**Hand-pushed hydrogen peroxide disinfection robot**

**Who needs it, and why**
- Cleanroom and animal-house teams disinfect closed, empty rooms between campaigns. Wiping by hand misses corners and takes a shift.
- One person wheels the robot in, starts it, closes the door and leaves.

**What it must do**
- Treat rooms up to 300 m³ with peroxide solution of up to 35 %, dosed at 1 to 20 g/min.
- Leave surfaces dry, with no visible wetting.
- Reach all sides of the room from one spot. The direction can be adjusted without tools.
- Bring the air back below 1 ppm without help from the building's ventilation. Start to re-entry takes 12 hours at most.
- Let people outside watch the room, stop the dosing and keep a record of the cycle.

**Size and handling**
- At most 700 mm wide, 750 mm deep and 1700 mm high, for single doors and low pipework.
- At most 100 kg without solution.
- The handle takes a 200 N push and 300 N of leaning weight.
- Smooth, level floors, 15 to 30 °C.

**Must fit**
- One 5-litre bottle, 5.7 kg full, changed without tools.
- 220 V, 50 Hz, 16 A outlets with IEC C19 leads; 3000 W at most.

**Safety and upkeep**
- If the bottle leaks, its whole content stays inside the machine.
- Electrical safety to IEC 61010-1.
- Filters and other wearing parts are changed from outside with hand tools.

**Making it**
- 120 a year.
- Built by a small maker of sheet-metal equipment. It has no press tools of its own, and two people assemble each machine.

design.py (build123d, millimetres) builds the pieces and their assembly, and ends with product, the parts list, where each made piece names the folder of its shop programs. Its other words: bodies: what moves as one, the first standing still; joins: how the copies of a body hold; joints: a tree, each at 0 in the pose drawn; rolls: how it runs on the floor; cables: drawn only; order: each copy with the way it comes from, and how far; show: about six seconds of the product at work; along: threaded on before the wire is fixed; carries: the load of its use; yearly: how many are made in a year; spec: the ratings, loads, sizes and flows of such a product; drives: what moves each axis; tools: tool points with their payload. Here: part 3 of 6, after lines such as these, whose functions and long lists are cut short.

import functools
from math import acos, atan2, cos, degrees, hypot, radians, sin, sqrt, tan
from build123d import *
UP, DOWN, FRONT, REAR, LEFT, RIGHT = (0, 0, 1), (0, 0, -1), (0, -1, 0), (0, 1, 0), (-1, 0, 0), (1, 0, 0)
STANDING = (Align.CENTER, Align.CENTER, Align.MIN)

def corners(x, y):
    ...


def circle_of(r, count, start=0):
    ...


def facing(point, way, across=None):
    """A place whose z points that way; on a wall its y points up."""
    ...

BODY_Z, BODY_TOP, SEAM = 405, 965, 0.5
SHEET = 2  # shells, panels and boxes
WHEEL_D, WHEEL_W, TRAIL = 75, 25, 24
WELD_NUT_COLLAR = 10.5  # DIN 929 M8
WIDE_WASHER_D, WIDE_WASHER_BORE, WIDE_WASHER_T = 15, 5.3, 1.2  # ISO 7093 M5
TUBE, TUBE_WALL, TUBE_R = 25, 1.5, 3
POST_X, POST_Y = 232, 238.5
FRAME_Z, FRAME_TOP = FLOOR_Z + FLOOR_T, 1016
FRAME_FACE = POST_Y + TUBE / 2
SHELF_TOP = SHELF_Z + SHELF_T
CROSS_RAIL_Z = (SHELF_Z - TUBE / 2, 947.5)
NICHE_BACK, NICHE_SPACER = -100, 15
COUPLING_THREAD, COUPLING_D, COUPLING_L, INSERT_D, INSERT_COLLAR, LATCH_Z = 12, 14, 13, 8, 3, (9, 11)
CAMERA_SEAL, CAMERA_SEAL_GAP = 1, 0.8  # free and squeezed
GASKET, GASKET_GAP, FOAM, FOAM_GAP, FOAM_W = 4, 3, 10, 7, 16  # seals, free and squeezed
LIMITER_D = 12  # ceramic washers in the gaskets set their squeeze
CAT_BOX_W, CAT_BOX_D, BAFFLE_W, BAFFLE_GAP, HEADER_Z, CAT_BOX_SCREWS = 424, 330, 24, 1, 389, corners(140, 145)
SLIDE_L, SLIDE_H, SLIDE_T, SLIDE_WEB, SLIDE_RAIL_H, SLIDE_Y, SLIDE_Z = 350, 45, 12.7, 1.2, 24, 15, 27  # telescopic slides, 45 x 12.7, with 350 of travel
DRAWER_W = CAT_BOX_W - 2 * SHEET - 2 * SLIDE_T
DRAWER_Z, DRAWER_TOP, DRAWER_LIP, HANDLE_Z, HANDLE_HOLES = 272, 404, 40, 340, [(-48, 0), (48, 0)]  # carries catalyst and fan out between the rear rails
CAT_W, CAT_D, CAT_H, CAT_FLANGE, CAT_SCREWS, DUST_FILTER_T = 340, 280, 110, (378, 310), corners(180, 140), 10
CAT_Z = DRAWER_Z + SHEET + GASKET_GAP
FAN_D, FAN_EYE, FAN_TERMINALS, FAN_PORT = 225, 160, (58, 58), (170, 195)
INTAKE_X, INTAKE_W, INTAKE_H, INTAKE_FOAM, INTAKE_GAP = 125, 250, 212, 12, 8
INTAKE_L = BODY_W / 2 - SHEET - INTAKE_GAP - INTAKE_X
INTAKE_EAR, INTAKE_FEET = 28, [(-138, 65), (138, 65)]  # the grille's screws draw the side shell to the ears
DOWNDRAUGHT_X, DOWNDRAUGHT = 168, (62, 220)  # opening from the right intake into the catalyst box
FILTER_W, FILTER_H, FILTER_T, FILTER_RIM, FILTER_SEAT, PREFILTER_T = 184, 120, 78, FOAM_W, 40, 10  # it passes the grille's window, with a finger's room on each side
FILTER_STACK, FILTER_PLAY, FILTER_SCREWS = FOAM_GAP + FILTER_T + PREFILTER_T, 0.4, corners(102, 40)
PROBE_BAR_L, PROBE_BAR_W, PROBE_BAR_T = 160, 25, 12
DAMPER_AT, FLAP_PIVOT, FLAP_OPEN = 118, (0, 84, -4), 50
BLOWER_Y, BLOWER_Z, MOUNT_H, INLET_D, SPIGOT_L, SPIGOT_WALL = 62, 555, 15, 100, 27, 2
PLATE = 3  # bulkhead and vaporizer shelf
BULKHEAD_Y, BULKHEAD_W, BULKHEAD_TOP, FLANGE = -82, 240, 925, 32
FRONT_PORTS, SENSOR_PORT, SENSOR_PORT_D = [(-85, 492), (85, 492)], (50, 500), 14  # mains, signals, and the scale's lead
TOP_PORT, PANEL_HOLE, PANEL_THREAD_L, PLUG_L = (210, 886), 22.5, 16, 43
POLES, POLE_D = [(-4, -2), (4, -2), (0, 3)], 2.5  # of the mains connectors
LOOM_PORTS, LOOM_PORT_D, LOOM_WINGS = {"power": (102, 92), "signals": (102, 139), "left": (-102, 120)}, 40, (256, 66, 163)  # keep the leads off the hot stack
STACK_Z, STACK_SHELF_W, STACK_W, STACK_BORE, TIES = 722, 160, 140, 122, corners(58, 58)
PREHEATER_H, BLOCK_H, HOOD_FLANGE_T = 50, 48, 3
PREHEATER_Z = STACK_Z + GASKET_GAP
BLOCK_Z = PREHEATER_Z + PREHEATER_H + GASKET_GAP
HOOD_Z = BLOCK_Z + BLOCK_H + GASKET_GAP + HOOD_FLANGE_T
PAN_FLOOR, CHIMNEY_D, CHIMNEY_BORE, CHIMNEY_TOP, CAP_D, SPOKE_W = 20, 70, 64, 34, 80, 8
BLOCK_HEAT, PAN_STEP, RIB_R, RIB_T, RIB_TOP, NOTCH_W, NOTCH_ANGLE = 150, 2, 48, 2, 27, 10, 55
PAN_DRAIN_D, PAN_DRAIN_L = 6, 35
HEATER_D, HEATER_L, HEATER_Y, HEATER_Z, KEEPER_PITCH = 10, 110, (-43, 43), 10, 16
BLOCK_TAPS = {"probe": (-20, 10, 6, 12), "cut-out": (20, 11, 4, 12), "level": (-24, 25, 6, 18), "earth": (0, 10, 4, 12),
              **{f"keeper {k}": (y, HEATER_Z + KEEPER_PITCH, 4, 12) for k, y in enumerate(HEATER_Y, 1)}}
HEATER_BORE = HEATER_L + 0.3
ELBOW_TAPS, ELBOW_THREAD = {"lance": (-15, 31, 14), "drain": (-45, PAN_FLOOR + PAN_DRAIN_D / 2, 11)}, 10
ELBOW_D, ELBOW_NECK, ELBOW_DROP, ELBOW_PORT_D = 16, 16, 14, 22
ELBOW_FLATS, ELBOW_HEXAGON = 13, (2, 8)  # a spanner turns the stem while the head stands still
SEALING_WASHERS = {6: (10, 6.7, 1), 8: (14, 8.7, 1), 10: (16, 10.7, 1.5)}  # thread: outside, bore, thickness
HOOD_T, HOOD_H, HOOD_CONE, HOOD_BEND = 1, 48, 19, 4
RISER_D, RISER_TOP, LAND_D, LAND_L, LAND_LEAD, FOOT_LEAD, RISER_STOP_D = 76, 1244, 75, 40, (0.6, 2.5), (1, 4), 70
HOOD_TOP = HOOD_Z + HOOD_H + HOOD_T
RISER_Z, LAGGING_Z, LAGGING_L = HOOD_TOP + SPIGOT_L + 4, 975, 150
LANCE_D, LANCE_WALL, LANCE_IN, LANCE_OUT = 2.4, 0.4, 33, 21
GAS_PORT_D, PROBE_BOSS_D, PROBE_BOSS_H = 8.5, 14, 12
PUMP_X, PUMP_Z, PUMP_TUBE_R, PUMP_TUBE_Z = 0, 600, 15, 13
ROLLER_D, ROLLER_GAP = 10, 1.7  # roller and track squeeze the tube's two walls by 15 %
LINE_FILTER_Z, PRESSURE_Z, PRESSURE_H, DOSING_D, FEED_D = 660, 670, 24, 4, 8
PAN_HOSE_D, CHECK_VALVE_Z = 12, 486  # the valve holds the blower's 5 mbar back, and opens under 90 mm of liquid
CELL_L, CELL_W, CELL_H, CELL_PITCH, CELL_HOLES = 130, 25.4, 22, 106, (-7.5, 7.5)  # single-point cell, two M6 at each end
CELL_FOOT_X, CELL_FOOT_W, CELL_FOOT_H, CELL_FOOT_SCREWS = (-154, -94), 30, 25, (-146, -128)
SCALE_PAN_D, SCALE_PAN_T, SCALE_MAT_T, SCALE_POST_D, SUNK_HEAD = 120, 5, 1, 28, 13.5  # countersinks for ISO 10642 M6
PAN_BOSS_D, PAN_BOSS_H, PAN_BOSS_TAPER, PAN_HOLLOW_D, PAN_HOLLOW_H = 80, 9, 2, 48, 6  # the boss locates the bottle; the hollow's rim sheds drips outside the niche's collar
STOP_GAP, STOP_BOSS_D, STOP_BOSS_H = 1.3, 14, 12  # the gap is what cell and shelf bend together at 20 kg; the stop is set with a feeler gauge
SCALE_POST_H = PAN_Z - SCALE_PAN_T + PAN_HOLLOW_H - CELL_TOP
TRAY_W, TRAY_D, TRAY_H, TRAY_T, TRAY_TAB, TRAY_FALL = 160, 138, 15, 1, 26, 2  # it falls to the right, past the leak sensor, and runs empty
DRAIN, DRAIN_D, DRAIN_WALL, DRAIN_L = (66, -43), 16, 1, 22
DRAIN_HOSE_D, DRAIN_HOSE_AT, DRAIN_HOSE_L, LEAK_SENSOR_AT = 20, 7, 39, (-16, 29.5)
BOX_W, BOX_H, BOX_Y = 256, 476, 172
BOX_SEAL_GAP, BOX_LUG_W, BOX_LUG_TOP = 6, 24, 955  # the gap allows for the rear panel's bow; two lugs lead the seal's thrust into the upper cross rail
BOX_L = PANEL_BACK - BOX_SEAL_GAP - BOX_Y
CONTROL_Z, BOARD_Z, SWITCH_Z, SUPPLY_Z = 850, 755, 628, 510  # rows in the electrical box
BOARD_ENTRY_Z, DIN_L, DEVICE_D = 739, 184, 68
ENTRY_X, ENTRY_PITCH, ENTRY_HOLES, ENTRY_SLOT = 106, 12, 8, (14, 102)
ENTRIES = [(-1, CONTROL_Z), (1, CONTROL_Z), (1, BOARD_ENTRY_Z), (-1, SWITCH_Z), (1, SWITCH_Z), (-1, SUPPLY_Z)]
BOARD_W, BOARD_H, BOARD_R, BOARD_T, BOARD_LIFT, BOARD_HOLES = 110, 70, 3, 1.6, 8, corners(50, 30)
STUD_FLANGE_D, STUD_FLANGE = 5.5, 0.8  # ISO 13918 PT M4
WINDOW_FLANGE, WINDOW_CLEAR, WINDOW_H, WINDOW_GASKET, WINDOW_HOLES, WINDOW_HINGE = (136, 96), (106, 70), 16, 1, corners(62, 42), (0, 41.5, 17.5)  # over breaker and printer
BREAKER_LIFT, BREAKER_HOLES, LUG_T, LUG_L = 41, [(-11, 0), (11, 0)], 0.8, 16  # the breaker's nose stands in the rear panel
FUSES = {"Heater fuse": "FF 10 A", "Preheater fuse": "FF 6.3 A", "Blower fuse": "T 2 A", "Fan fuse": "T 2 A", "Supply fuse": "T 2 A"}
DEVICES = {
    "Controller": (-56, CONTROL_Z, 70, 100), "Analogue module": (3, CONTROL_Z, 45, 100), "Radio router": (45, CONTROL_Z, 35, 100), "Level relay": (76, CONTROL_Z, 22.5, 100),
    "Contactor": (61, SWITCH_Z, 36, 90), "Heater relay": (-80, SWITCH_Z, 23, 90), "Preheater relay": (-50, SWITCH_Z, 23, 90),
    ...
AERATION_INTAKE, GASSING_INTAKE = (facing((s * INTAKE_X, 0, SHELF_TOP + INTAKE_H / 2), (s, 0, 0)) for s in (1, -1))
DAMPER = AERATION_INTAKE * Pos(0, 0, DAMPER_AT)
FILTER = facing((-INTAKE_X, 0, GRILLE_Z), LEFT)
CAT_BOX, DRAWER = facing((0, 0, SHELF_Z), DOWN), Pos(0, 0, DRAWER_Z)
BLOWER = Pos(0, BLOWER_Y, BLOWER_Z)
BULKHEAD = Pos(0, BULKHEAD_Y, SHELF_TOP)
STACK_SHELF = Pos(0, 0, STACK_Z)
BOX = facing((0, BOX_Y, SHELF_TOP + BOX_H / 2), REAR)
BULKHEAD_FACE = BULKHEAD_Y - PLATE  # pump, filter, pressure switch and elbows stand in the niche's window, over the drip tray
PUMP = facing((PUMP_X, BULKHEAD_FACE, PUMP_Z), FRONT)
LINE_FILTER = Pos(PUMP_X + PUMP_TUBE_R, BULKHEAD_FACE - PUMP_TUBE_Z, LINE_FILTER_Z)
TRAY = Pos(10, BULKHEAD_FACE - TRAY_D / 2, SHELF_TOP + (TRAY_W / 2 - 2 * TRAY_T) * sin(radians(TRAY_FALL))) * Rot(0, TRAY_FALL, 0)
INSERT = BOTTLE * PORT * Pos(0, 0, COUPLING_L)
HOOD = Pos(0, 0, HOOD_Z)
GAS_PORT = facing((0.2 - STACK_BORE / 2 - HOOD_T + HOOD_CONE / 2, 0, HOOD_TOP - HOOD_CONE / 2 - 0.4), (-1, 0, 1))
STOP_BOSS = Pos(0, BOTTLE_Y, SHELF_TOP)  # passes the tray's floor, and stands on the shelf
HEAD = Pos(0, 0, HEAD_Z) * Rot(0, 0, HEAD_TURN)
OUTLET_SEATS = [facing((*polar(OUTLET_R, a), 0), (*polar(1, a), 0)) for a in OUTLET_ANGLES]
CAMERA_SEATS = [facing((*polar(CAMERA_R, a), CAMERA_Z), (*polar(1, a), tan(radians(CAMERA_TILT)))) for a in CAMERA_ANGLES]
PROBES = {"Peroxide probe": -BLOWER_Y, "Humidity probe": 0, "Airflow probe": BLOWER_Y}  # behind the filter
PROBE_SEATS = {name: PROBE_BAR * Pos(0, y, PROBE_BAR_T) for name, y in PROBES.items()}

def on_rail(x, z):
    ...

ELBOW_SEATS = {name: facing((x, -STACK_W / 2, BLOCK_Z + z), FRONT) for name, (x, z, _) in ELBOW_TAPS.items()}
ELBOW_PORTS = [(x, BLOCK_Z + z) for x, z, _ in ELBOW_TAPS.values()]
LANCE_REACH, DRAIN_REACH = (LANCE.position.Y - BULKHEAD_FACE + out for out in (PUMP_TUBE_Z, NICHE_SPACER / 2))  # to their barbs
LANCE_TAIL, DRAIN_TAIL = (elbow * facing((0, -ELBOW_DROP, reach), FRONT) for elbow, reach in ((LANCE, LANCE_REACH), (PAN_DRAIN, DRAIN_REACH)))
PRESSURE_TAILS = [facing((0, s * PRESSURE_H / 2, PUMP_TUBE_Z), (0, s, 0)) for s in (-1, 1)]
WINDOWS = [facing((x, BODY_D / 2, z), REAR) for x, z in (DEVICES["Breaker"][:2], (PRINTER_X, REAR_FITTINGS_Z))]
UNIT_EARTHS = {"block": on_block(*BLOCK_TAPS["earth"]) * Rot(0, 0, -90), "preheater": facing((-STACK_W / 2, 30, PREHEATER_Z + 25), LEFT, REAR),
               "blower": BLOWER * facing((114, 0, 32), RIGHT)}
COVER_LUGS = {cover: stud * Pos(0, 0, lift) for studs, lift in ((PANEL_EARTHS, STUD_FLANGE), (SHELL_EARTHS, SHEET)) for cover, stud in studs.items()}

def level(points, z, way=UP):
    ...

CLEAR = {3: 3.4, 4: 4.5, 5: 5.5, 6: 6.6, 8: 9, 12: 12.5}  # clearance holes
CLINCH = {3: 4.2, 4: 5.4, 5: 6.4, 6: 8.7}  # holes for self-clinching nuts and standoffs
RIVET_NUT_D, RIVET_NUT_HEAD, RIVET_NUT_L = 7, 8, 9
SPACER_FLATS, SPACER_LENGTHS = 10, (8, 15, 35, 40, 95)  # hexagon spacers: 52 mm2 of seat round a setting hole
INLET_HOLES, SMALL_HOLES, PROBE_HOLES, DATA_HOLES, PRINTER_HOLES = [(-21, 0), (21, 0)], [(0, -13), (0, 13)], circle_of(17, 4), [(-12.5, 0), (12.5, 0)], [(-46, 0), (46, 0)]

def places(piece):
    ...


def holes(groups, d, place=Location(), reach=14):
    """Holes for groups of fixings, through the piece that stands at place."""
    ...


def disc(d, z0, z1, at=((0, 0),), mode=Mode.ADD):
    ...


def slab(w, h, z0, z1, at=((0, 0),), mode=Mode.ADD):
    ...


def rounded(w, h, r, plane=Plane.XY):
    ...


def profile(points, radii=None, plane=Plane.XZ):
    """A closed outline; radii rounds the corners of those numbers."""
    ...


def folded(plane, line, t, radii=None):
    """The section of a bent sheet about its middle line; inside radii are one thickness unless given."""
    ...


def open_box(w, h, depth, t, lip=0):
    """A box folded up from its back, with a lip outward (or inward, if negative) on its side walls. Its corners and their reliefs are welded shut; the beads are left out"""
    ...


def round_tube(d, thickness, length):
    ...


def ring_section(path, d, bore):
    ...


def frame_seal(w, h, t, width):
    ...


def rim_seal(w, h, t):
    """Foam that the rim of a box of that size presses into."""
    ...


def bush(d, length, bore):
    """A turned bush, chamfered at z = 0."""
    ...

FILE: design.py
def make_drawer():
    lip, x, y, top = SEAM + (3 * SHEET - CAT_BOX_D) / 2, (DRAWER_W - SHEET) / 2, (CAT_BOX_D + SHEET) / 2, DRAWER_TOP - DRAWER_Z
    with BuildPart() as drawer:
        extrude(folded(Plane.YZ, [(lip, 3 * SHEET), (lip, SHEET / 2), (y, SHEET / 2), (y, 3 * SHEET)], SHEET), DRAWER_W / 2 - 3 * SHEET, both=True)
        extrude(folded(Plane.XZ, [(-x, DRAWER_LIP), (-x, SHEET / 2), (x, SHEET / 2), (x, DRAWER_LIP)], SHEET), CAT_BOX_D / 2 - 4 * SHEET, both=True)
        slab(DRAWER_W - 1, SHEET, 3 * SHEET, DRAWER_LIP, [(0, lip)])
        slab(DRAWER_W - 1, SHEET, 3 * SHEET, top, [(0, y)])
        slab(CAT_BOX_W, SHEET, SLIDE_Z + SLIDE_H / 2 + 2, top, [(0, y)])  # over the slides, the face laps the box's walls
        disc(FAN_EYE, 0, SHEET, mode=Mode.SUBTRACT)
        holes(["fan", "drawer"], CLEAR[5], DRAWER)
        holes(["handle"], CLEAR[4], DRAWER)
        holes(["slide rails"], CLINCH[4], DRAWER)
        holes(["catalyst"], CLINCH[6], DRAWER)
    return drawer.part


def make_drawer_handle():
    (left, _), (right, _) = HANDLE_HOLES
    with BuildPart() as handle:
        with BuildLine() as path:
            FilletPolyline((left, 0, 0), (left, 0, 30), (right, 0, 30), (right, 0, 0), radius=12)
        with BuildSketch(Plane((left, 0, 0))):
            Circle(5)
        sweep(path=path.wire())
        disc(4, 0, 12, HANDLE_HOLES, Mode.SUBTRACT)
    return handle.part


def make_catalyst_gasket():
    with BuildPart() as gasket:
        extrude(rounded(*CAT_FLANGE, 6), GASKET)
        extrude(rounded(CAT_W - 6, CAT_D - 6, 3), GASKET, mode=Mode.SUBTRACT)
        disc(LIMITER_D + 0.5, 0, GASKET, CAT_SCREWS, Mode.SUBTRACT)
    return gasket.part


def make_limiter():
    return round_tube(LIMITER_D, (LIMITER_D - 6.4) / 2, GASKET_GAP)


def make_catalyst():
    with BuildPart() as cartridge:
        extrude(rounded(*CAT_FLANGE, 6), 2)
        slab(CAT_W, CAT_D, 0, CAT_H)
        slab(CAT_W - 6, CAT_D - 6, 0, 25, mode=Mode.SUBTRACT)
        slab(CAT_W - 6, CAT_D - 6, CAT_H - DUST_FILTER_T, CAT_H, mode=Mode.SUBTRACT)
        with BuildSketch():
            with GridLocations(27, 27, 12, 10):  # the honeycomb's cells
                Rectangle(23, 23)
        extrude(amount=CAT_H, mode=Mode.SUBTRACT)
        disc(CLEAR[6], 0, 2, CAT_SCREWS, Mode.SUBTRACT)
    return cartridge.part


def make_dust_filter():
    with BuildPart() as panel:
        filter_pack(CAT_W - 7, CAT_D - 7, DUST_FILTER_T, 27, 23)
    return panel.part


def make_fan_stator():
    r = FAN_EYE / 2
    with BuildPart() as stator:
        extrude(rounded(250, 250, 10), -2)
        disc(12, -11, -2, corners(110, 110))
        revolve(profile([(r + 2, 0), (r + 2, -2), (r - 5, -8), (r - 5, -22), (r - 7, -22), (r - 7, -7), (r, 0)]), Axis.Z)
        revolve(profile([(0, 0), (r, 0), (r - 7, -7), (0, -7)]), Axis.Z, mode=Mode.SUBTRACT)
        disc(10, -112, -2, corners(92, 92))
        with BuildSketch(Plane.XY.offset(-112)):
            SlotCenterToCenter(260, 14, rotation=45)
            SlotCenterToCenter(260, 14, rotation=-45)
        extrude(amount=4)
        disc(70, -108, -62)
        slab(24, 24, -110, -94, [FAN_TERMINALS])  # terminal box
        disc(10.1, -102, -62, mode=Mode.SUBTRACT)
        disc(5, -11, 0, corners(110, 110), Mode.SUBTRACT)
    return stator.part


def make_fan_impeller():
    r = FAN_D / 2
    with BuildPart() as impeller:
        revolve(profile([(0, -56), (46, -56), (46, -86), (r, -86), (r, -88), (46, -88), (46, -104), (35.5, -104), (35.5, -61.9), (5, -61.9), (5, -100), (0, -100)]), Axis.Z)
        revolve(profile([(r, -32), (r, -30), (79, -30), (79, -17), (77, -17), (77, -32)]), Axis.Z)
        with BuildSketch(Plane.XY.offset(-86)):
            with PolarLocations(92, 7):
                Rectangle(58, 2.5, rotation=-58)  # leaning back from the way it turns
        extrude(amount=55)
    return impeller.part


def intake_box(name, side, place):
    """Ears on its side walls take the grille's screws; its floor runs out to two feet."""
    open_box(INTAKE_W, INTAKE_H, INTAKE_L, SHEET, INTAKE_EAR)
    y, out = INTAKE_FEET[1]
    extrude(rounded(2 * (y + 12), 40, 5, Plane(facing((0, -INTAKE_H / 2, out), REAR, RIGHT))), SHEET)
    holes([name], CLEAR[5], place)
    holes([f"{side} grille spacers"], CLINCH[5], place)


def make_aeration_intake():
    with BuildPart() as box:
        intake_box("aeration intake", "right", AERATION_INTAKE)
        extrude(rounded(*DOWNDRAUGHT, 8, Plane(AERATION_INTAKE.inverse() * Pos(DOWNDRAUGHT_X, 0, SHELF_TOP))), SHEET, mode=Mode.SUBTRACT)
        holes(["damper"], CLEAR[5], AERATION_INTAKE)
    return box.part


def make_intake_seal():
    return rim_seal(INTAKE_W, INTAKE_H, INTAKE_FOAM)


def make_damper_frame():
    w, h, (_, y, z) = INTAKE_W - 2 * SHEET - 1, INTAKE_H - 2 * SHEET - 0.5, FLAP_PIVOT
    lean = radians(FLAP_OPEN)
    with BuildPart() as frame:
        slab(w, h, 0, 16, [(0, 0.25)])
        slab(w - 6, h - 20, 3, 16, [(0, -6)], Mode.SUBTRACT)
        slab(202, 126, z + 0.5, 0, [(0, 14)])  # the flap's seat
        slab(194, 118, z, 3, [(0, 14)], Mode.SUBTRACT)
        slab(4, 34, -30, 0, [(-106, y - 8), (106, y - 8)])
        with BuildSketch(Plane.YZ):
            with Locations((y, z)):
                Circle(1.6)
        extrude(amount=108, both=True, mode=Mode.SUBTRACT)
        for x in (-104, 98):  # stop pins
            with BuildSketch(Plane.YZ.offset(x)):
                with Locations((y - 20 * cos(lean) + 2.5 * sin(lean), z - 20 * sin(lean) - 2.5 * cos(lean))):
                    Circle(2)
            extrude(amount=6)
        holes(["damper"], 5, DAMPER, 14)
    return frame.part


def make_damper_flap():
    with BuildPart() as flap:
        slab(206, 134, -0.5, 0.5, [(0, -67)])
        with Locations(Rot(0, 90, 0)):
            Cylinder(2.5, 207.6)
            Cylinder(1.5, 216)
    return flap.part


# ---------------------------------------------------------------- gassing circuit, all


def make_gassing_intake():
    with BuildPart() as box:
        intake_box("gassing intake", "left", GASSING_INTAKE)
        with Locations(GASSING_INTAKE.inverse() * facing((-INTAKE_X, BLOWER_Y, BLOWER_Z), RIGHT)):
            Hole(INLET_D / 2 - SPIGOT_WALL, SHEET)
        with Locations(*[GASSING_INTAKE.inverse() * p for p in PROBE_SEATS.values()]):
            Hole(7, PROBE_BAR_T + SHEET)
    return box.part


def make_probe_bar():
    with BuildPart() as bar:
        slab(PROBE_BAR_W, PROBE_BAR_L, 0, PROBE_BAR_T)
        disc(12, 0, PROBE_BAR_T, [(0, y) for y in PROBES.values()], Mode.SUBTRACT)  # M12 x 1
    return bar.part


def make_filter_seat():
    with BuildPart() as seat:
        slab(INTAKE_W - 2 * SHEET, INTAKE_H - 2 * SHEET, 0, SHEET)  # the box's walls are drawn up to it, then welded
        window = Plane(GASSING_INTAKE.inverse() * FILTER)
        extrude(rounded(FILTER_W - 2 * FILTER_RIM, FILTER_H - 2 * FILTER_RIM, 3, window), SHEET, mode=Mode.SUBTRACT)
        holes(["filter spacers"], CLINCH[5], GASSING_INTAKE * Pos(0, 0, FILTER_SEAT))
    return seat.part

def make_filter_guide():
    x, y, end = (FILTER_W + SHEET) / 2 + FILTER_PLAY, (FILTER_H + SHEET) / 2 + FILTER_PLAY, FILTER_STACK - 1
    with BuildPart() as guide:
        extrude(folded(Plane.XY, [(20 - x, y), (-x, y), (-x, -y), (x, -y), (x, y), (x - 20, y)], SHEET), end, dir=UP)
        extrude(folded(Plane.YZ, [(-y, end), (-y, end + 5), (-y - 4, end + 14)], SHEET), x - 12, both=True)  # carries the released filters, and leads them in
        extrude(rounded(50, 80, 10, Plane((0, 0, end), (0, 1, 0), RIGHT)), x + SHEET, both=True, mode=Mode.SUBTRACT)  # finger notches
    return guide.part


def make_filter_clamp():
    with BuildPart() as clamp:
        extrude(rounded(2 * FILTER_SCREWS[-1][0] + 14, FILTER_H, 4), SHEET)
        extrude(rounded(FILTER_W - 2 * FILTER_RIM, FILTER_H - 2 * FILTER_RIM, 3), SHEET, mode=Mode.SUBTRACT)
        disc(CLEAR[5], 0, SHEET, FILTER_SCREWS, Mode.SUBTRACT)
    return clamp.part


def make_filter_seal():
    return frame_seal(FILTER_W, FILTER_H, FOAM, FILTER_RIM)


def filter_pack(w, h, t, pitch, gap):
    extrude(rounded(w, h, 4), t)
    with GridLocations(pitch, 0, int((w - 2 * FILTER_RIM) / pitch), 1):  # the medium's pleats
        Box(gap, h - 2 * FILTER_RIM, t, align=STANDING, mode=Mode.SUBTRACT)


def make_fine_filter():
    with BuildPart() as cassette:
        filter_pack(FILTER_W, FILTER_H, FILTER_T, 9, 6)
    return cassette.part


def make_prefilter():
    with BuildPart() as panel:
        filter_pack(FILTER_W, FILTER_H, PREFILTER_T, 18, 15)
    return panel.part


def make_probe():
    with BuildPart() as probe:
        revolve(profile([(0, -75), (6, -75), (6, 0), (9, 0), (9, 24), (5, 30), (0, 30)], {1: 3}), Axis.Z)
        with BuildSketch():
            RegularPolygon(9.5, 6, major_radius=False)
        extrude(amount=8)
    return probe.part


def make_inlet_spigot():
    return round_tube(INLET_D, SPIGOT_WALL, SPIGOT_L)


def make_stack_spigot():
    return round_tube(RISER_D, SPIGOT_WALL, SPIGOT_L)


def make_hood_spigot():
    return round_tube(RISER_D, SPIGOT_WALL, SPIGOT_L)


def make_sleeve(bore, length):
    return round_tube(bore + 8, 4.2, length)  # stretched over its spigots


def make_band_clamp(hose_d):
    r = hose_d / 2 - 0.3  # drawn tight, into the sleeve
    with BuildPart() as clamp:
        disc(2 * r + 1.6, -4.5, 4.5)
        slab(9, 22, -5.5, 5.5, [(r + 4.6, 0)])
        disc(2 * r, -6, 6, mode=Mode.SUBTRACT)
    return clamp.part


def make_rubber_mount():
    with BuildPart() as mount:
        disc(20, 0, MOUNT_H)
        disc(5, -8, 0)
        disc(5, MOUNT_H - 7, MOUNT_H, mode=Mode.SUBTRACT)
    return mount.part


def make_blower_casing():
    foot = SHELF_TOP + MOUNT_H - BLOWER_Z
    with BuildPart() as casing:
        slab(130, 144, foot, foot + 3)
        slab(70, 60, foot, foot + 14, [(0, -9)])
        for t, mode in ((0, Mode.ADD), (2, Mode.SUBTRACT)):
            with BuildSketch(Plane.YZ):
                with Locations((-9, -3)):
                    Circle(93 - t)
                with Locations((-BLOWER_Y, 45)):
                    Rectangle(80 - 2 * t, 100 - 2 * t)
            extrude(amount=42 - t, both=True, mode=mode)
            disc(RISER_D - 2 * t, 90, 130, [(0, -BLOWER_Y)], mode)
            with Locations(facing((-39, 0, 0), LEFT)):
                Cylinder(INLET_D / 2 - t, 31, align=STANDING, mode=mode)
        with Locations(facing((42, 0, 0), RIGHT)):  # motor
            Cylinder(45, 72, align=STANDING)
        with Locations(facing((39, 0, 0), RIGHT)):
            Cylinder(5.05, 68, align=STANDING, mode=Mode.SUBTRACT)
        with Locations(facing((56, 0, 0), RIGHT)):
            Cylinder(22.5, 40, align=STANDING, mode=Mode.SUBTRACT)
        holes(["blower"], CLEAR[5], BLOWER, 3)
        holes(["blower earth"], 4, BLOWER, 11)
    return casing.part


def make_blower_wheel():
    with BuildPart() as wheel:
        revolve(profile([(0, 28), (12, 28), (12, 32), (70, 32), (70, 34), (5, 34), (5, 56.1), (22, 56.1), (22, 95.9), (5, 95.9), (5, 105), (0, 105)]), Axis.Z)
        revolve(profile([(56, -34), (70, -34), (70, -32), (56, -32)]), Axis.Z)
        with BuildSketch(Plane.XY.offset(-32)):
            with PolarLocations(63, 24):
                Rectangle(13, 1.2, rotation=-30)  # leaning the way it turns
        extrude(amount=64)
    return wheel.part


def make_bulkhead():
    w, top = BULKHEAD_W / 2, BULKHEAD_TOP - SHELF_TOP
    face = Plane(facing((0, -PLATE, 0), FRONT))
    with BuildPart() as bulkhead:
        extrude(folded(Plane.YZ, [(FLANGE, PLATE / 2), (-PLATE / 2, PLATE / 2), (-PLATE / 2, 20)], PLATE), w, both=True)
        extrude(profile([(-w, 20), (w, 20), (w, top), (-w, top)], {2: 8, 3: 8}, face), PLATE, dir=REAR)
        with BuildSketch(face):
            with Locations(*[(x, z - SHELF_TOP) for x, z in FRONT_PORTS]):
                Circle(PANEL_HOLE / 2)
            with Locations((SENSOR_PORT[0], SENSOR_PORT[1] - SHELF_TOP)):
                Circle(SENSOR_PORT_D / 2)
            with Locations(*[(x, z - SHELF_TOP) for x, z in ELBOW_PORTS]):
                Circle(ELBOW_PORT_D / 2)
            with Locations((PUMP_X, PUMP_Z - SHELF_TOP)):
                RectangleRounded(44, 44, 3)  # passes a NEMA 17 motor
        extrude(amount=-PLATE, mode=Mode.SUBTRACT)
        holes(["bulkhead", "stack front"], CLEAR[5], BULKHEAD)
        holes(["niche spacers"], CLINCH[5], BULKHEAD)
        holes(["pump", "line filter", "tray"], CLINCH[4], BULKHEAD)
        holes(["pressure switch nut"], 8.5, BULKHEAD)
    return bulkhead.part


def make_grommet(hole, t):
    r = hole / 2
    with BuildPart() as grommet:
        revolve(profile([(r - 3, -1.5), (r + 1, -1.5), (r + 1, 0), (r, 0), (r, t), (r + 3, t), (r + 3, t + 2), (r - 3, t + 2)]), Axis.Z)
    return grommet.part


def make_stack_shelf():
    front, rear, (span, first, last) = BULKHEAD_Y + PLATE / 2, BOX_Y - PLATE / 2, LOOM_WINGS
    with BuildPart() as shelf:
        extrude(folded(Plane.YZ, [(front, -FLANGE), (front, -PLATE / 2), (rear, -PLATE / 2), (rear, -FLANGE)], PLATE), STACK_SHELF_W / 2, both=True)
        extrude(rounded(span, last - first, 8, Plane((0, (first + last) / 2, 0))), -PLATE)
        disc(LOOM_PORT_D, -PLATE, 0, LOOM_PORTS.values(), Mode.SUBTRACT)
        disc(RISER_D - 2 * SPIGOT_WALL, -PLATE, 0, mode=Mode.SUBTRACT)
        disc(CLINCH[6], -PLATE, 0, TIES, Mode.SUBTRACT)
        holes(["stack front", "stack rear"], CLINCH[5], STACK_SHELF)
    return shelf.part


def stack_ring(t):
    """The square that all layers of the vaporizer share."""
    extrude(rounded(STACK_W, STACK_W, 6), t)
    disc(STACK_BORE, 0, t, mode=Mode.SUBTRACT)
    disc(CLEAR[6], 0, t, TIES, Mode.SUBTRACT)


def make_stack_gasket():
    with BuildPart() as gasket:
        stack_ring(GASKET)
        disc(LIMITER_D + 0.5, 0, GASKET, TIES, Mode.SUBTRACT)
    return gasket.part


def make_hood_flange():
    """Its middle caps the chimney: it turns the air over the pan, and sheds what drips from the riser into the pan."""
    with BuildPart() as flange:
        stack_ring(HOOD_FLANGE_T)
        with BuildSketch():
            Circle(CAP_D / 2)
            with PolarLocations(0, 2, 45, 180):
                Rectangle(STACK_BORE + SPOKE_W, SPOKE_W)
        extrude(amount=HOOD_FLANGE_T)
    return flange.part


def make_preheater():
    with BuildPart() as heater:
        stack_ring(PREHEATER_H)
        for x in range(-50, 51, 10):  # fins
            slab(1, 2 * sqrt(63 ** 2 - x ** 2), 12, 36, [(x, 0)])
        with BuildSketch(Plane.YZ):
            with Locations((-20, 24), (20, 24)):
                Circle(4)
        extrude(amount=62, both=True)
        slab(40, 20, 8, 38, [(-30, STACK_W / 2 + 10)])  # terminal box
        holes(["preheater earth"], 4, Pos(0, 0, PREHEATER_Z), 11)
    return heater.part


def make_vaporizer_block():
    with BuildPart() as block:
        slab(STACK_W, STACK_W, 0, BLOCK_H)
        disc(STACK_BORE, PAN_FLOOR, BLOCK_H, mode=Mode.SUBTRACT)
        disc(2 * RIB_R + RIB_T, PAN_FLOOR, RIB_TOP)
        disc(2 * RIB_R - RIB_T, PAN_FLOOR + PAN_STEP, RIB_TOP, mode=Mode.SUBTRACT)
        with Locations(Rot(0, 0, NOTCH_ANGLE) * Pos(RIB_R, 0, PAN_FLOOR + PAN_STEP)):
            Box(3 * RIB_T, NOTCH_W, RIB_TOP, align=STANDING, mode=Mode.SUBTRACT)
        disc(CHIMNEY_D, PAN_FLOOR, CHIMNEY_TOP)
        disc(CHIMNEY_BORE, 0, CHIMNEY_TOP, mode=Mode.SUBTRACT)
        disc(CLEAR[6], 0, BLOCK_H, TIES, Mode.SUBTRACT)
        with Locations(*[facing((STACK_W / 2, y, HEATER_Z), RIGHT) for y in HEATER_Y]):
            Hole(HEATER_D / 2, HEATER_BORE)  # 10 H7, for cartridge heaters
        for y, z, thread, depth in BLOCK_TAPS.values():
            with Locations(facing((STACK_W / 2, y, z), RIGHT)):
                Hole(thread / 2, depth)
        for x, z, depth in ELBOW_TAPS.values():
            with Locations(facing((x, -STACK_W / 2, z), FRONT)):
                Hole(ELBOW_THREAD / 2, depth)
        with Locations(Pos(0, 0, -BLOCK_Z) * ELBOW_SEATS["drain"]):
            Hole(PAN_DRAIN_D / 2, PAN_DRAIN_L)
    return block.part


def make_heater_keeper():
    with BuildPart() as keeper:
        extrude(rounded(15, KEEPER_PITCH + 15, 3, Plane((0, KEEPER_PITCH / 2, 0))), SHEET)
        disc(8.5, 0, SHEET, mode=Mode.SUBTRACT)  # passes the leads, and stops the sheath
        disc(CLEAR[4], 0, SHEET, [(0, KEEPER_PITCH)], Mode.SUBTRACT)
    return keeper.part


def make_cartridge_heater():
    with BuildPart() as heater:
        disc(HEATER_D - 0.04, -HEATER_L, 0)
        disc(8, 0, 6)
    return heater.part


def make_screw_in_sensor(thread, length, body_d, body_l, tip=0):
    with BuildPart() as sensor:
        disc(thread, -length, 0)
        with BuildSketch():
            RegularPolygon(body_d / 2, 6)
        extrude(amount=5)
        disc(0.8 * body_d, 5, body_l)
        if tip:
            disc(3, -length - tip, -length)
    return sensor.part


def hood_profile(t):
    r, slant = STACK_BORE / 2, t * tan(radians(22.5))
    return [(r + t, 0), (r + t, HOOD_H - HOOD_CONE + slant), (r - HOOD_CONE + slant, HOOD_H + t), (RISER_D / 2 - SPIGOT_WALL, HOOD_H + t)]


def make_hood():
    with BuildPart() as hood:
        revolve(profile(hood_profile(HOOD_T) + hood_profile(0)[::-1], {1: HOOD_BEND + HOOD_T, 2: HOOD_BEND + HOOD_T, 5: HOOD_BEND, 6: HOOD_BEND}), Axis.Z)
        with Locations(HOOD.inverse() * GAS_PORT):
            Hole(GAS_PORT_D / 2, 3)
    return hood.part


def make_riser():
    r, land, top, (taper, lead) = RISER_D / 2, LAND_D / 2, RISER_TOP - RISER_Z, LAND_LEAD
    with BuildPart() as riser:
        revolve(profile([(r - SPIGOT_WALL, 0), (r - FOOT_LEAD[0], 0), (r, FOOT_LEAD[1]), (r, top - LAND_L - lead), (land, top - LAND_L), (land, top - lead), (land - taper, top), (r - SPIGOT_WALL, top)]), Axis.Z)
    return riser.part


def make_riser_lagging():
    return round_tube(RISER_D + 24, 13, LAGGING_L)  # stretched over the riser


def make_lance():
    return round_tube(LANCE_D, LANCE_WALL, LANCE_IN + LANCE_OUT)


def make_elbow(hose_bore, bore, reach, barb_l):
    """A swivel elbow, whose long plastic neck keeps the block's heat from its square head and its hose."""
    seat = facing((0, -ELBOW_DROP, reach), FRONT)
    tail = seat * barb(hose_bore, barb_l)
    with BuildPart() as elbow:
        disc(ELBOW_THREAD, -9, 0)
        disc(ELBOW_D, 0, ELBOW_HEXAGON[0])
        with BuildSketch():
            RegularPolygon(ELBOW_FLATS / 2, 6, major_radius=False)
        extrude(amount=ELBOW_HEXAGON[1])
        disc(ELBOW_D, ELBOW_HEXAGON[1], ELBOW_NECK)
        slab(ELBOW_D + 1, ELBOW_DROP + 9, ELBOW_NECK, reach + 5, [(0, (9 - ELBOW_DROP) / 2)])
        add(tail)
        disc(bore, -9, reach + bore / 2 + 0.2, mode=Mode.SUBTRACT)
        with Locations(seat * Pos(0, 0, barb_l)):
            Hole(0.45 * bore, barb_l + ELBOW_DROP)
    return elbow.part


def make_lance_gland():
    body = make_elbow(2, 1.6, LANCE_REACH, 10)
    with BuildPart() as gland:
        add(body)
        disc(LANCE_D - 0.04, -9, LANCE_OUT, mode=Mode.SUBTRACT)
    return gland.part


def make_drain_elbow():
    return make_elbow(8, PAN_DRAIN_D, DRAIN_REACH, 14)


def make_pan_hose():
    return round_tube(PAN_HOSE_D, 2, DRAIN_TAIL.position.Z - CHECK_VALVE_Z - 2)


def make_check_valve():
    tail = barb(8, 14)
    with BuildPart() as valve:
        disc(PAN_HOSE_D, -14, 0)
        extrude(profile([(-3.5, -14), (3.5, -14), (0.8, -27), (-0.8, -27)], plane=Plane.YZ), 4.5, both=True)  # its bill
        add(tail)
        disc(5.4, -16, 14, mode=Mode.SUBTRACT)
        slab(6, 0.2, -27, -16, mode=Mode.SUBTRACT)
    return valve.part


def make_sealing_washer(d):
    outside, bore, t = SEALING_WASHERS[d]
    return round_tube(outside, (outside - bore) / 2, t)  # its rubber lip is left out


def make_probe_boss():
    return bush(PROBE_BOSS_D, PROBE_BOSS_H, 8)




def make_pump_motor():
    with BuildPart() as motor:
        extrude(rounded(42, 42, 5), -40)  # NEMA 17
        disc(25, -32, -8, mode=Mode.SUBTRACT)
        disc(5.1, -38, 0, mode=Mode.SUBTRACT)
    return motor.part


def make_pump_head():
    with BuildPart() as head:
        extrude(rounded(74, 50, 6), 3)
        disc(46, 3, 22)
        slab(46, 25, 3, 22, [(0, 12.5)])
        disc(2 * PUMP_TUBE_R + 4, 4, 22, mode=Mode.SUBTRACT)
        slab(4, 25, PUMP_TUBE_Z - 2, 22, [(-PUMP_TUBE_R, 12.5), (PUMP_TUBE_R, 12.5)], Mode.SUBTRACT)
        disc(6, 0, 4, mode=Mode.SUBTRACT)
        holes(["pump"], CLEAR[4], PUMP)
    return head.part


def make_pump_rotor():
    with BuildPart() as rotor:
        disc(5, -37, 21)
        disc(24.4, -31.9, -8.1)
        disc(24, 5, 7)
        disc(24, 19, 21)
        disc(ROLLER_D, 7, 19, circle_of(PUMP_TUBE_R + (DOSING_D - ROLLER_D) / 2 - ROLLER_GAP, 3, 90))  # three rollers, which press the tube shut
    return rotor.part


def make_pump_cover():
    with BuildPart() as cover:
        disc(46, 0, 2)
        slab(46, 25, 0, 2, [(0, 12.5)])
    return cover.part


def barb(bore, length):
    """A hose tail along z, for a tube of that bore."""
    stem, crest = 0.55 * bore, 0.5 * bore + 0.45
    with BuildPart() as tail:
        revolve(profile([(0, 0), (stem, 0), (stem, 0.6 * length), (crest, 0.6 * length), (0.48 * bore, length), (0, length)]), Axis.Z)
    return tail.part


def make_pump_tube():
    x, y = PUMP_X, BULKHEAD_FACE - PUMP_TUBE_Z
    turn_in, turn_out = (x + PUMP_TUBE_R, y, PUMP_Z), (x - PUMP_TUBE_R, y, PUMP_Z)
    with BuildPart() as tube:
        with BuildLine() as path:
            Line((x + PUMP_TUBE_R, y, LINE_FILTER_Z - 1), turn_in)
            ThreePointArc(turn_in, (x, y, PUMP_Z - PUMP_TUBE_R), turn_out)
            Line(turn_out, (x - PUMP_TUBE_R, y, PRESSURE_Z - PRESSURE_H / 2 - 1))
        sweep(ring_section(path.wire(), DOSING_D, 2), path.wire())
    return tube.part


def make_dosing_tube():
    return round_tube(DOSING_D, 1, LANCE_TAIL.position.Z - PRESSURE_Z - PRESSURE_H / 2 - 2)


def make_tube_clip(d):
    with BuildPart() as clip:
        disc(d + 0.8, -2, 2)
        slab(2.5, 3, -2, 2, [(d / 2 + 1, 0)])  # its ear, pinched shut
        disc(d - 0.2, -2, 2, mode=Mode.SUBTRACT)
    return clip.part


def make_pressure_switch():
    """The liquid passes straight through it, in front of the bulkhead; only its lead goes back, through the stud."""
    tails = [place * barb(2, 10) for place in PRESSURE_TAILS]
    with BuildPart() as switch:
        extrude(rounded(22, PRESSURE_H, 4), 22)
        disc(8, -9, 0)
        add(tails)
        with Locations(PRESSURE_TAILS[0] * Pos(0, 0, 10)):
            Hole(0.7, PRESSURE_H + 20)
    return switch.part


def make_line_filter():
    tails = [Rot(180, 0, 0) * barb(2, 10), Pos(0, 0, 40) * barb(5, 12)]
    with BuildPart() as body:
        slab(24, 3, 12, 28, [(12, PUMP_TUBE_Z - 1.5)])
        slab(8, 4, 12, 28, [(4, 9)])
        revolve(profile([(0, 0), (10, 0), (10, 40), (0, 40)], {1: 3, 2: 3}), Axis.Z)
        add(tails)
        revolve(profile([(0, -10), (0.7, -10), (0.7, 2), (8, 2), (8, 38), (1.8, 38), (1.8, 52), (0, 52)]), Axis.Z, mode=Mode.SUBTRACT)
        holes(["line filter"], CLEAR[4], LINE_FILTER, 3)
    return body.part


def make_feed_hose():
    tail, (start, end) = LINE_FILTER.position + Vector(0, 0, 41), ((INSERT * Pos(0, 0, INSERT_COLLAR + z)).position for z in (1, 12))
    behind = Vector(32, NICHE_BACK - 9, 850)
    with BuildPart() as hose:
        with BuildLine() as path:
            Line(start, end)
            Spline(end, (-51, -283, 853), (-28, -254, 886), (24, -200, 894), (34, -134, 888), behind, tangents=((end - start).normalized(), DOWN), tangent_scalars=(1, 1))
            FilletPolyline(behind, behind - Vector(0, 0, 50), tail + Vector(0, 0, 35), tail, radius=40)
        sweep(ring_section(path.wire(), FEED_D, 5), path.wire())
    return hose.part


def make_load_cell():
    with BuildPart() as cell:
        slab(CELL_L, CELL_W, 0, CELL_H, [(-CELL_PITCH / 2, 0)])
        with BuildSketch(Plane.XZ):
            with Locations((-CELL_PITCH / 2, CELL_H / 2)):
                SlotCenterToCenter(30, 8)
                with GridLocations(30, 0, 2, 1):
                    Circle(8)
        extrude(amount=CELL_W / 2, both=True, mode=Mode.SUBTRACT)
        disc(6, 0, CELL_H, [(x, y) for x in (-CELL_PITCH, 0) for y in CELL_HOLES], Mode.SUBTRACT)
    return cell.part


def make_cell_foot():
    with BuildPart() as foot:
        slab(CELL_FOOT_X[1] - CELL_FOOT_X[0], CELL_FOOT_W, 0, CELL_FOOT_H, [(sum(CELL_FOOT_X) / 2, 0)])
        disc(CLEAR[5], 0, CELL_FOOT_H, [(x, 0) for x in CELL_FOOT_SCREWS], Mode.SUBTRACT)
        with Locations(*level([(-CELL_PITCH, y) for y in CELL_HOLES], 0, DOWN)):
            CounterSinkHole(CLEAR[6] / 2, SUNK_HEAD / 2, CELL_FOOT_H, 90)
    return foot.part


def make_scale_post():
    with BuildPart() as post:
        disc(SCALE_POST_D, 0, SCALE_POST_H)
        disc(CLEAR[6], 0, SCALE_POST_H, [(0, y) for y in CELL_HOLES], Mode.SUBTRACT)
    return post.part


def make_scale_pan():
    r, boss, hollow, under = SCALE_PAN_D / 2, PAN_BOSS_D / 2, PAN_HOLLOW_D / 2, -SCALE_PAN_T
    with BuildPart() as pan:
        revolve(profile([(0, under + PAN_HOLLOW_H), (hollow, under + PAN_HOLLOW_H), (hollow, under), (r - 0.5, under), (r, under + 0.5), (r, 0), (boss, 0), (boss - PAN_BOSS_TAPER, PAN_BOSS_H), (0, PAN_BOSS_H)]), Axis.Z)
        with Locations(*[(0, y, PAN_BOSS_H) for y in CELL_HOLES]):
            CounterSinkHole(CLEAR[6] / 2, SUNK_HEAD / 2, PAN_BOSS_H, 90)
    return pan.part


def make_scale_mat():
    return round_tube(SCALE_PAN_D, (SCALE_PAN_D - PAN_BOSS_D) / 2 - 1, SCALE_MAT_T)


def make_drip_tray():
    with BuildPart() as tray:
        open_box(TRAY_W, TRAY_D, TRAY_H, TRAY_T)
        slab(20, TRAY_T, TRAY_H, TRAY_TAB + 8, [(0, (TRAY_D - TRAY_T) / 2)])
        slab(TRAY_T, 20, TRAY_H, LEAK_SENSOR_AT[1] + 7, [((TRAY_W - TRAY_T) / 2, LEAK_SENSOR_AT[0])])
        holes(["tray", "leak sensor"], CLEAR[4], TRAY, 5)
        disc(DRAIN_D + 0.1, 0, TRAY_T, [DRAIN], Mode.SUBTRACT)
        boss = (TRAY.inverse() * STOP_BOSS).position
        disc(STOP_BOSS_D + 0.4, 0, TRAY_T, [(boss.X, boss.Y)], Mode.SUBTRACT)
    return tray.part


def make_drain_pipe():
    return round_tube(DRAIN_D, DRAIN_WALL, DRAIN_L)


def make_drain_hose():
    return round_tube(DRAIN_HOSE_D, (DRAIN_HOSE_D - DRAIN_D) / 2 + 0.25, DRAIN_HOSE_L)  # stretched over the pipe


def make_stop_boss():
    return bush(STOP_BOSS_D, STOP_BOSS_H, 5)


def make_leak_sensor():
    with BuildPart() as sensor:
        slab(20, 20, 0, 3, [(0, -3)])
        slab(20, 17, 2.5, 18, [(0, -15.5)])
        slab(2, 4, 9, 11, [(-5, -26), (5, -26)])  # its electrodes end 0.5 above the tray's floor
        disc(CLEAR[4], 0, 3, mode=Mode.SUBTRACT)
    return sensor.part


# ---------------------------------------------------------------- electrics, all


def make_electrical_box():
    root, tip, face = BOX_H / 2 - 2 * SHEET, BOX_LUG_TOP - BOX.position.Z, FRAME_FACE - BOX_Y
    lug = [(root, face), (tip, face), (tip, face + BOX_LUG_W), (root, face + BOX_LUG_W)]
    with BuildPart() as box:
        open_box(BOX_W, BOX_H, BOX_L, SHEET)
        for x in (-BOX_W / 2, BOX_W / 2 - SHEET):
            extrude(profile(lug, {1: 3, 2: 3}, Plane.YZ.offset(x)), SHEET, dir=RIGHT)
        with BuildSketch():
            with Locations(*[BOX.inverse() * on_rail(s * ENTRY_X, z) * Pos(0, 0, -SHEET) for s, z in ENTRIES]):
                RectangleRounded(*ENTRY_SLOT, 3)
        extrude(amount=SHEET, mode=Mode.SUBTRACT)
        holes(["box", "stack rear"], CLEAR[5], BOX)
        holes(["rails"], CLINCH[4], BOX)
        holes(["breaker spacers"], CLINCH[5], BOX)
        holes(["board standoffs"], CLINCH[3], BOX)
        holes(["top socket nuts"], PANEL_HOLE, BOX, 4)
    return box.part


def make_box_seal():
    return rim_seal(BOX_W, BOX_H, FOAM)


def make_cable_entry():
    w, h = ENTRY_SLOT
    with BuildPart() as entry:
        extrude(rounded(w + 6, h + 6, 5), 3)
        extrude(rounded(w, h, 3), -SHEET)
        extrude(rounded(w + 1.2, h + 1.2, 3.6, Plane.XY.offset(-SHEET)), -1.5)
        disc(8.4, -4, 3, [(0, ENTRY_PITCH * (k - 3.5)) for k in range(ENTRY_HOLES)], Mode.SUBTRACT)
    return entry.part


def top_hat(length):  # EN 60715, 35 x 7.5
    extrude(folded(Plane.YZ, [(-17.5, 7), (-13, 7), (-13, 0.5), (13, 0.5), (13, 7), (17.5, 7)], 1, dict.fromkeys(range(1, 5), 0.5)), length / 2, both=True)


def make_din_rail():
    with BuildPart() as rail:
        top_hat(DIN_L)
        holes(["rails"], CLEAR[4], on_rail(0, SUPPLY_Z))
        holes(["breaker spacers"], CLEAR[5], on_rail(0, SUPPLY_Z))
    return rail.part


def make_breaker_rail():
    with BuildPart() as rail:
        top_hat(DEVICES["Breaker"][2])
        disc(CLEAR[5], 0, 1, BREAKER_HOLES, Mode.SUBTRACT)
    return rail.part


def make_earth_lug(d):
    with BuildPart() as lug:
        disc(2 * d + 1, 0, LUG_T)
        slab(LUG_L, 3, 0, LUG_T, [(LUG_L / 2, 0)])
        with Locations(facing((LUG_L / 2, 0, 2.2), RIGHT)):  # crimp barrel
            Cylinder(2, LUG_L / 2, align=STANDING)
        disc(d + 0.3, 0, LUG_T, mode=Mode.SUBTRACT)
    return lug.part


def terminals(name):
    """Where the screw terminals lie along a rail device's face, about its middle."""
    count = max(int(DEVICES[name][2] / 11), 1)
    return [11 * (k - (count - 1) / 2) for k in range(count)]


def make_device(name):
    _, _, w, h = DEVICES[name]
    foot = [(17.6, 7.5), (17.6, 6.5), (17, 6.5), (17.8, 3), (h / 2, 3), (h / 2, DEVICE_D), (22, DEVICE_D), (22, DEVICE_D + 6)]  # its catches snap behind the rail
    with BuildPart() as device:
        extrude(profile(foot + [(-y, z) for y, z in foot[::-1]], plane=Plane.YZ), w / 2, both=True)
        disc(4, DEVICE_D - 1, DEVICE_D, [(x, s * (h / 2 - 9)) for x in terminals(name) for s in (1, -1)], Mode.SUBTRACT)
        if name == "Breaker":
            slab(w - 6, 7, DEVICE_D + 6, DEVICE_D + 15, [(0, 6)])  # its toggle is the main switch
        if name in FUSES:
            slab(w - 2, 34, DEVICE_D + 6, DEVICE_D + 10)  # the carrier, which swings out with its fuse
    return device.part


def make_interface_board():
    with BuildPart() as board:
        extrude(rounded(BOARD_W, BOARD_H, BOARD_R), BOARD_T)
        disc(3.2, 0, BOARD_T, BOARD_HOLES, Mode.SUBTRACT)
    return board.part


def make_stop_button():
    with BuildPart() as button:
        revolve(profile([(0, -45), (11, -45), (11, 0), (16, 0), (16, 9), (9, 9), (9, 15), (20, 15), (20, 26), (0, 26)], {8: 7}), Axis.Z)
    return button.part


def make_printer():
    with BuildPart() as printer:
        extrude(rounded(102, 64, 4), 2)
        extrude(rounded(80, 60, 4), 6)
        extrude(rounded(76, 56, 2), -44)
        slab(60, 2, 2, 6, [(0, 14)], Mode.SUBTRACT)  # paper slot
        disc(CLEAR[3], 0, 2, PRINTER_HOLES, Mode.SUBTRACT)
    return printer.part


def window_flange(t):
    extrude(rounded(*WINDOW_FLANGE, 5), t)
    extrude(rounded(*WINDOW_CLEAR, 3), t, mode=Mode.SUBTRACT)
    disc(CLEAR[3], 0, t, WINDOW_HOLES, Mode.SUBTRACT)


def make_window_gasket():
    with BuildPart() as gasket:
        window_flange(WINDOW_GASKET)
    return gasket.part


def make_window_frame():
    (w, h), (_, y, z) = WINDOW_CLEAR, WINDOW_HINGE
    with BuildPart() as frame:
        window_flange(3)
        extrude(rounded(w + 6, h + 6, 6), WINDOW_H)
        extrude(rounded(w, h, 3), WINDOW_H, mode=Mode.SUBTRACT)
        slab(6, 5, 3, z + 2.5, [(-23.2, y), (23.2, y)])
        with Locations(Pos(WINDOW_HINGE) * Rot(0, 90, 0)):
            Cylinder(1, 46)
    return frame.part


def make_window_lid():
    (w, h), (_, y, z) = WINDOW_CLEAR, WINDOW_HINGE
    with BuildPart() as lid:
        extrude(rounded(w + 6, h + 6, 6, Plane.XY.offset(WINDOW_H)), 3)
        slab(40, 5, WINDOW_H, WINDOW_H + 3, [(0, y - 2.5)])
        slab(24, 2, WINDOW_H - 6, WINDOW_H + 3, [(0, -h / 2 - 4)])  # its latch
        with Locations(Pos(WINDOW_HINGE) * Rot(0, 90, 0)):
            Cylinder(2.5, 40)
            Cylinder(1.1, 40, mode=Mode.SUBTRACT)
    return lid.part


def make_panel_socket():
    with BuildPart() as socket:
        revolve(profile([(0, -PANEL_THREAD_L), (11, -PANEL_THREAD_L), (11, 0), (15, 0), (15, 3), (10, 3), (10, 15), (8, 15), (8, 5), (0, 5)]), Axis.Z)
        slab(2, 3, 5, 15, [(0, 7)])  # its key
    return socket.part


def make_plug():
    with BuildPart() as plug:
        revolve(profile([(10, 3), (13.5, 3), (13.5, 22), (11.5, 24), (10, PLUG_L), (0, PLUG_L), (0, 15.5), (10, 15.5)]), Axis.Z)
    return plug.part


# In both mains pairs the half on the supply's side has the shrouded sockets, and the half on the load's side the pins
def make_mains_socket():
    shell = make_panel_socket()
    with BuildPart() as socket:
        add(shell)
        disc(18, 5, 15)
        disc(POLE_D + 0.1, 6, 15, POLES, Mode.SUBTRACT)
    return socket.part


def make_mains_plug():
    shell = make_plug()
    with BuildPart() as plug:
        add(shell)
        disc(POLE_D, 7, 16, POLES)
    return plug.part


def make_mains_panel_plug():
    shell = make_panel_socket()
    with BuildPart() as plug:
        add(shell)
        disc(POLE_D, 5, 13, POLES)
    return plug.part


def make_mains_coupler():
    shell = make_plug()
    with BuildPart() as coupler:
        add(shell)
        disc(15.6, 5.5, 16)
        slab(2.4, 4, 5.5, 15.5, [(0, 7.2)], Mode.SUBTRACT)  # keyway
        disc(POLE_D + 0.1, 5.5, 14, POLES, Mode.SUBTRACT)
    return coupler.part


def make_antenna():
    with BuildPart() as antenna:
        revolve(profile([(0, -16), (6, -16), (6, 0), (23, 0), (23, 16), (0, 16)], {4: 8}), Axis.Z)
    return antenna.part


# ---------------------------------------------------------------- standard parts


def make_cap_screw(d, length):
    head = {5: 8.5, 6: 10, 8: 13}[d]
    with BuildPart() as screw:
        revolve(profile([(0, -length), (d / 2 - 0.6, -length), (d / 2, 0.6 - length), (d / 2, 0), (head / 2, 0), (head / 2, d - 0.5), (head / 2 - 0.5, d), (0, d)]), Axis.Z)
        with BuildSketch(Plane.XY.offset(d)):
            RegularPolygon(0.4 * d, 6, major_radius=False)
        extrude(amount=-0.55 * d, mode=Mode.SUBTRACT)
    return screw.part


def make_button_screw(d, length, head=None, height=None):
    r, h = (head or 1.9 * d) / 2, height or 0.55 * d
    with BuildPart() as screw:
        revolve(profile([(0, -length), (0.38 * d, -length), (d / 2, 0.12 * d - length), (d / 2, 0), (r, 0), (r, 0.2 * h), (0.8 * r, 0.65 * h), (0.42 * d, h), (0, h)]), Axis.Z)
        with BuildSketch(Plane.XY.offset(h)):
            RegularPolygon(0.3 * d, 6, major_radius=False)
        extrude(amount=-0.6 * h, mode=Mode.SUBTRACT)
    return screw.part


def make_sunk_screw(d, length):
    with BuildPart() as screw:
        revolve(profile([(0, -length), (d / 2 - 0.5, -length), (d / 2, 0.5 - length), (d / 2, -0.62 * d), (1.12 * d, 0), (0, 0)]), Axis.Z)
        with BuildSketch():
            RegularPolygon(0.3 * d, 6, major_radius=False)
        extrude(amount=-0.4 * d, mode=Mode.SUBTRACT)
    return screw.part


def make_clinch_stud():
    with BuildPart() as stud:
        revolve(profile([(0, 0), (2, 0), (2, 9.5), (1.55, 10), (0, 10)]), Axis.Z)
    return stud.part


def make_weld_stud():
    with BuildPart() as stud:
        disc(STUD_FLANGE_D, 0, STUD_FLANGE)
        disc(4, 0, 8)
    return stud.part


def make_flange_nut():
    hexagon = make_nut(4, 7, 4.65)
    with BuildPart() as nut:
        add(hexagon)
        revolve(profile([(2, 0), (5, 0), (5, 0.8), (3.5, 1.5), (2, 1.5)]), Axis.Z)
    return nut.part


def make_nut(d, flats, height):
    with BuildPart() as nut:
        with BuildSketch():
            RegularPolygon(flats / 2, 6, major_radius=False)
            Circle(d / 2, mode=Mode.SUBTRACT)
        extrude(amount=height)
    return nut.part


def make_lock_nut():
    hexagon = make_nut(5, 8, 4.7)
    with BuildPart() as nut:
        add(hexagon)
        revolve(profile([(2.5, 4.7), (3.75, 4.7), (3.2, 6.2), (2.5, 6.2)]), Axis.Z)
    return nut.part


def make_wide_washer():
    return round_tube(WIDE_WASHER_D, (WIDE_WASHER_D - WIDE_WASHER_BORE) / 2, WIDE_WASHER_T)

def make_weld_nut():
    hexagon = make_nut(8, 14, 6.5)
    with BuildPart() as nut:
        add(hexagon)
        revolve(profile([(4, -0.9), (WELD_NUT_COLLAR / 2 - 0.05, -0.9), (WELD_NUT_COLLAR / 2 - 0.05, 0), (4, 0)]), Axis.Z)
    return nut.part


def make_hexagon_bolt(d, length, flats, height):
    with BuildPart() as bolt:
        with BuildSketch():
            RegularPolygon(flats / 2, 6, major_radius=False)
        extrude(amount=height)
        disc(d, -length, 0)
    return bolt.part


def make_clinch_nut(d, body, height):
    with BuildPart() as nut:
        revolve(profile([(d / 2, -0.9), (CLINCH[d] / 2, -0.9), (CLINCH[d] / 2, 0), (body / 2, 0), (body / 2, height), (d / 2, height)]), Axis.Z)
    return nut.part


def make_rivet_nut():
    r, head = RIVET_NUT_D / 2, RIVET_NUT_HEAD / 2
    with BuildPart() as nut:  # as set, with its bulge behind the tube's wall
        revolve(profile([(2.5, 0), (head, 0), (r, head - r), (r, TUBE_WALL), (r + 1.2, TUBE_WALL), (r + 1.2, TUBE_WALL + 1.2), (r, TUBE_WALL + 1.2), (r, RIVET_NUT_L), (2.5, RIVET_NUT_L)]), Axis.Z)
    return nut.part


def make_threaded_sleeve(d, outside, length):
    return round_tube(outside, (outside - d) / 2, length)


def spacer_thread(length):
    return min(11, length - 1.5)


def make_hex_spacer(length):
    with BuildPart() as spacer:
        with BuildSketch():
            RegularPolygon(SPACER_FLATS / 2, 6, major_radius=False)
        extrude(amount=length)
        disc(5, -10, 0)
        disc(5, length - spacer_thread(length), length, mode=Mode.SUBTRACT)
    return spacer.part


def laid(piece, shape):
    return [p * shape for p in places(piece)]


def each(shape, seats, shift=Location()):
    return [p * shift * shape for p in seats]


def device(name):
    return on_rail(*DEVICES[name][:2]) * make_device(name)


AXLE = Pos(0, -TRAIL, WHEEL_D / 2) * Rot(0, 90, 0)
HEAD_OUTLETS, HEAD_CAMERAS = [HEAD * p for p in OUTLET_SEATS], [HEAD * p * Pos(0, 0, CAMERA_SEAL_GAP) for p in CAMERA_SEATS]
# The lowest, like the sill rail, leads the posts' load to the base's bolts, and its holes only vent the welds
CROSS_RAILS = [Rot(0, 0, a) * Pos(0, -POST_Y, z) for a in (0, 180) for z in CROSS_RAIL_Z] + [Pos(0, -POST_Y, FRAME_Z + TUBE / 2)]
INLET_HOSE, INLET_HOSE_L = facing((3 - INTAKE_X, BLOWER_Y, BLOWER_Z), RIGHT), 76
STACK_HOSES, STACK_HOSE_L = [Pos(0, 0, z) for z in (BLOWER_Z + 102, HOOD_TOP + 3)], 58
STACK_GASKETS = [z - (GASKET + GASKET_GAP) / 2 for z in (PREHEATER_Z, BLOCK_Z, HOOD_Z - HOOD_FLANGE_T)]
LIMITERS = level(CAT_SCREWS, CAT_Z - GASKET_GAP) + [p for z in (PREHEATER_Z, BLOCK_Z, HOOD_Z - HOOD_FLANGE_T) for p in level(TIES, z - GASKET_GAP)]
EARTH_LUGS = UNIT_EARTHS | COVER_LUGS
WINDOW_SEATS = [p * Pos(0, 0, WINDOW_GASKET) for p in WINDOWS]
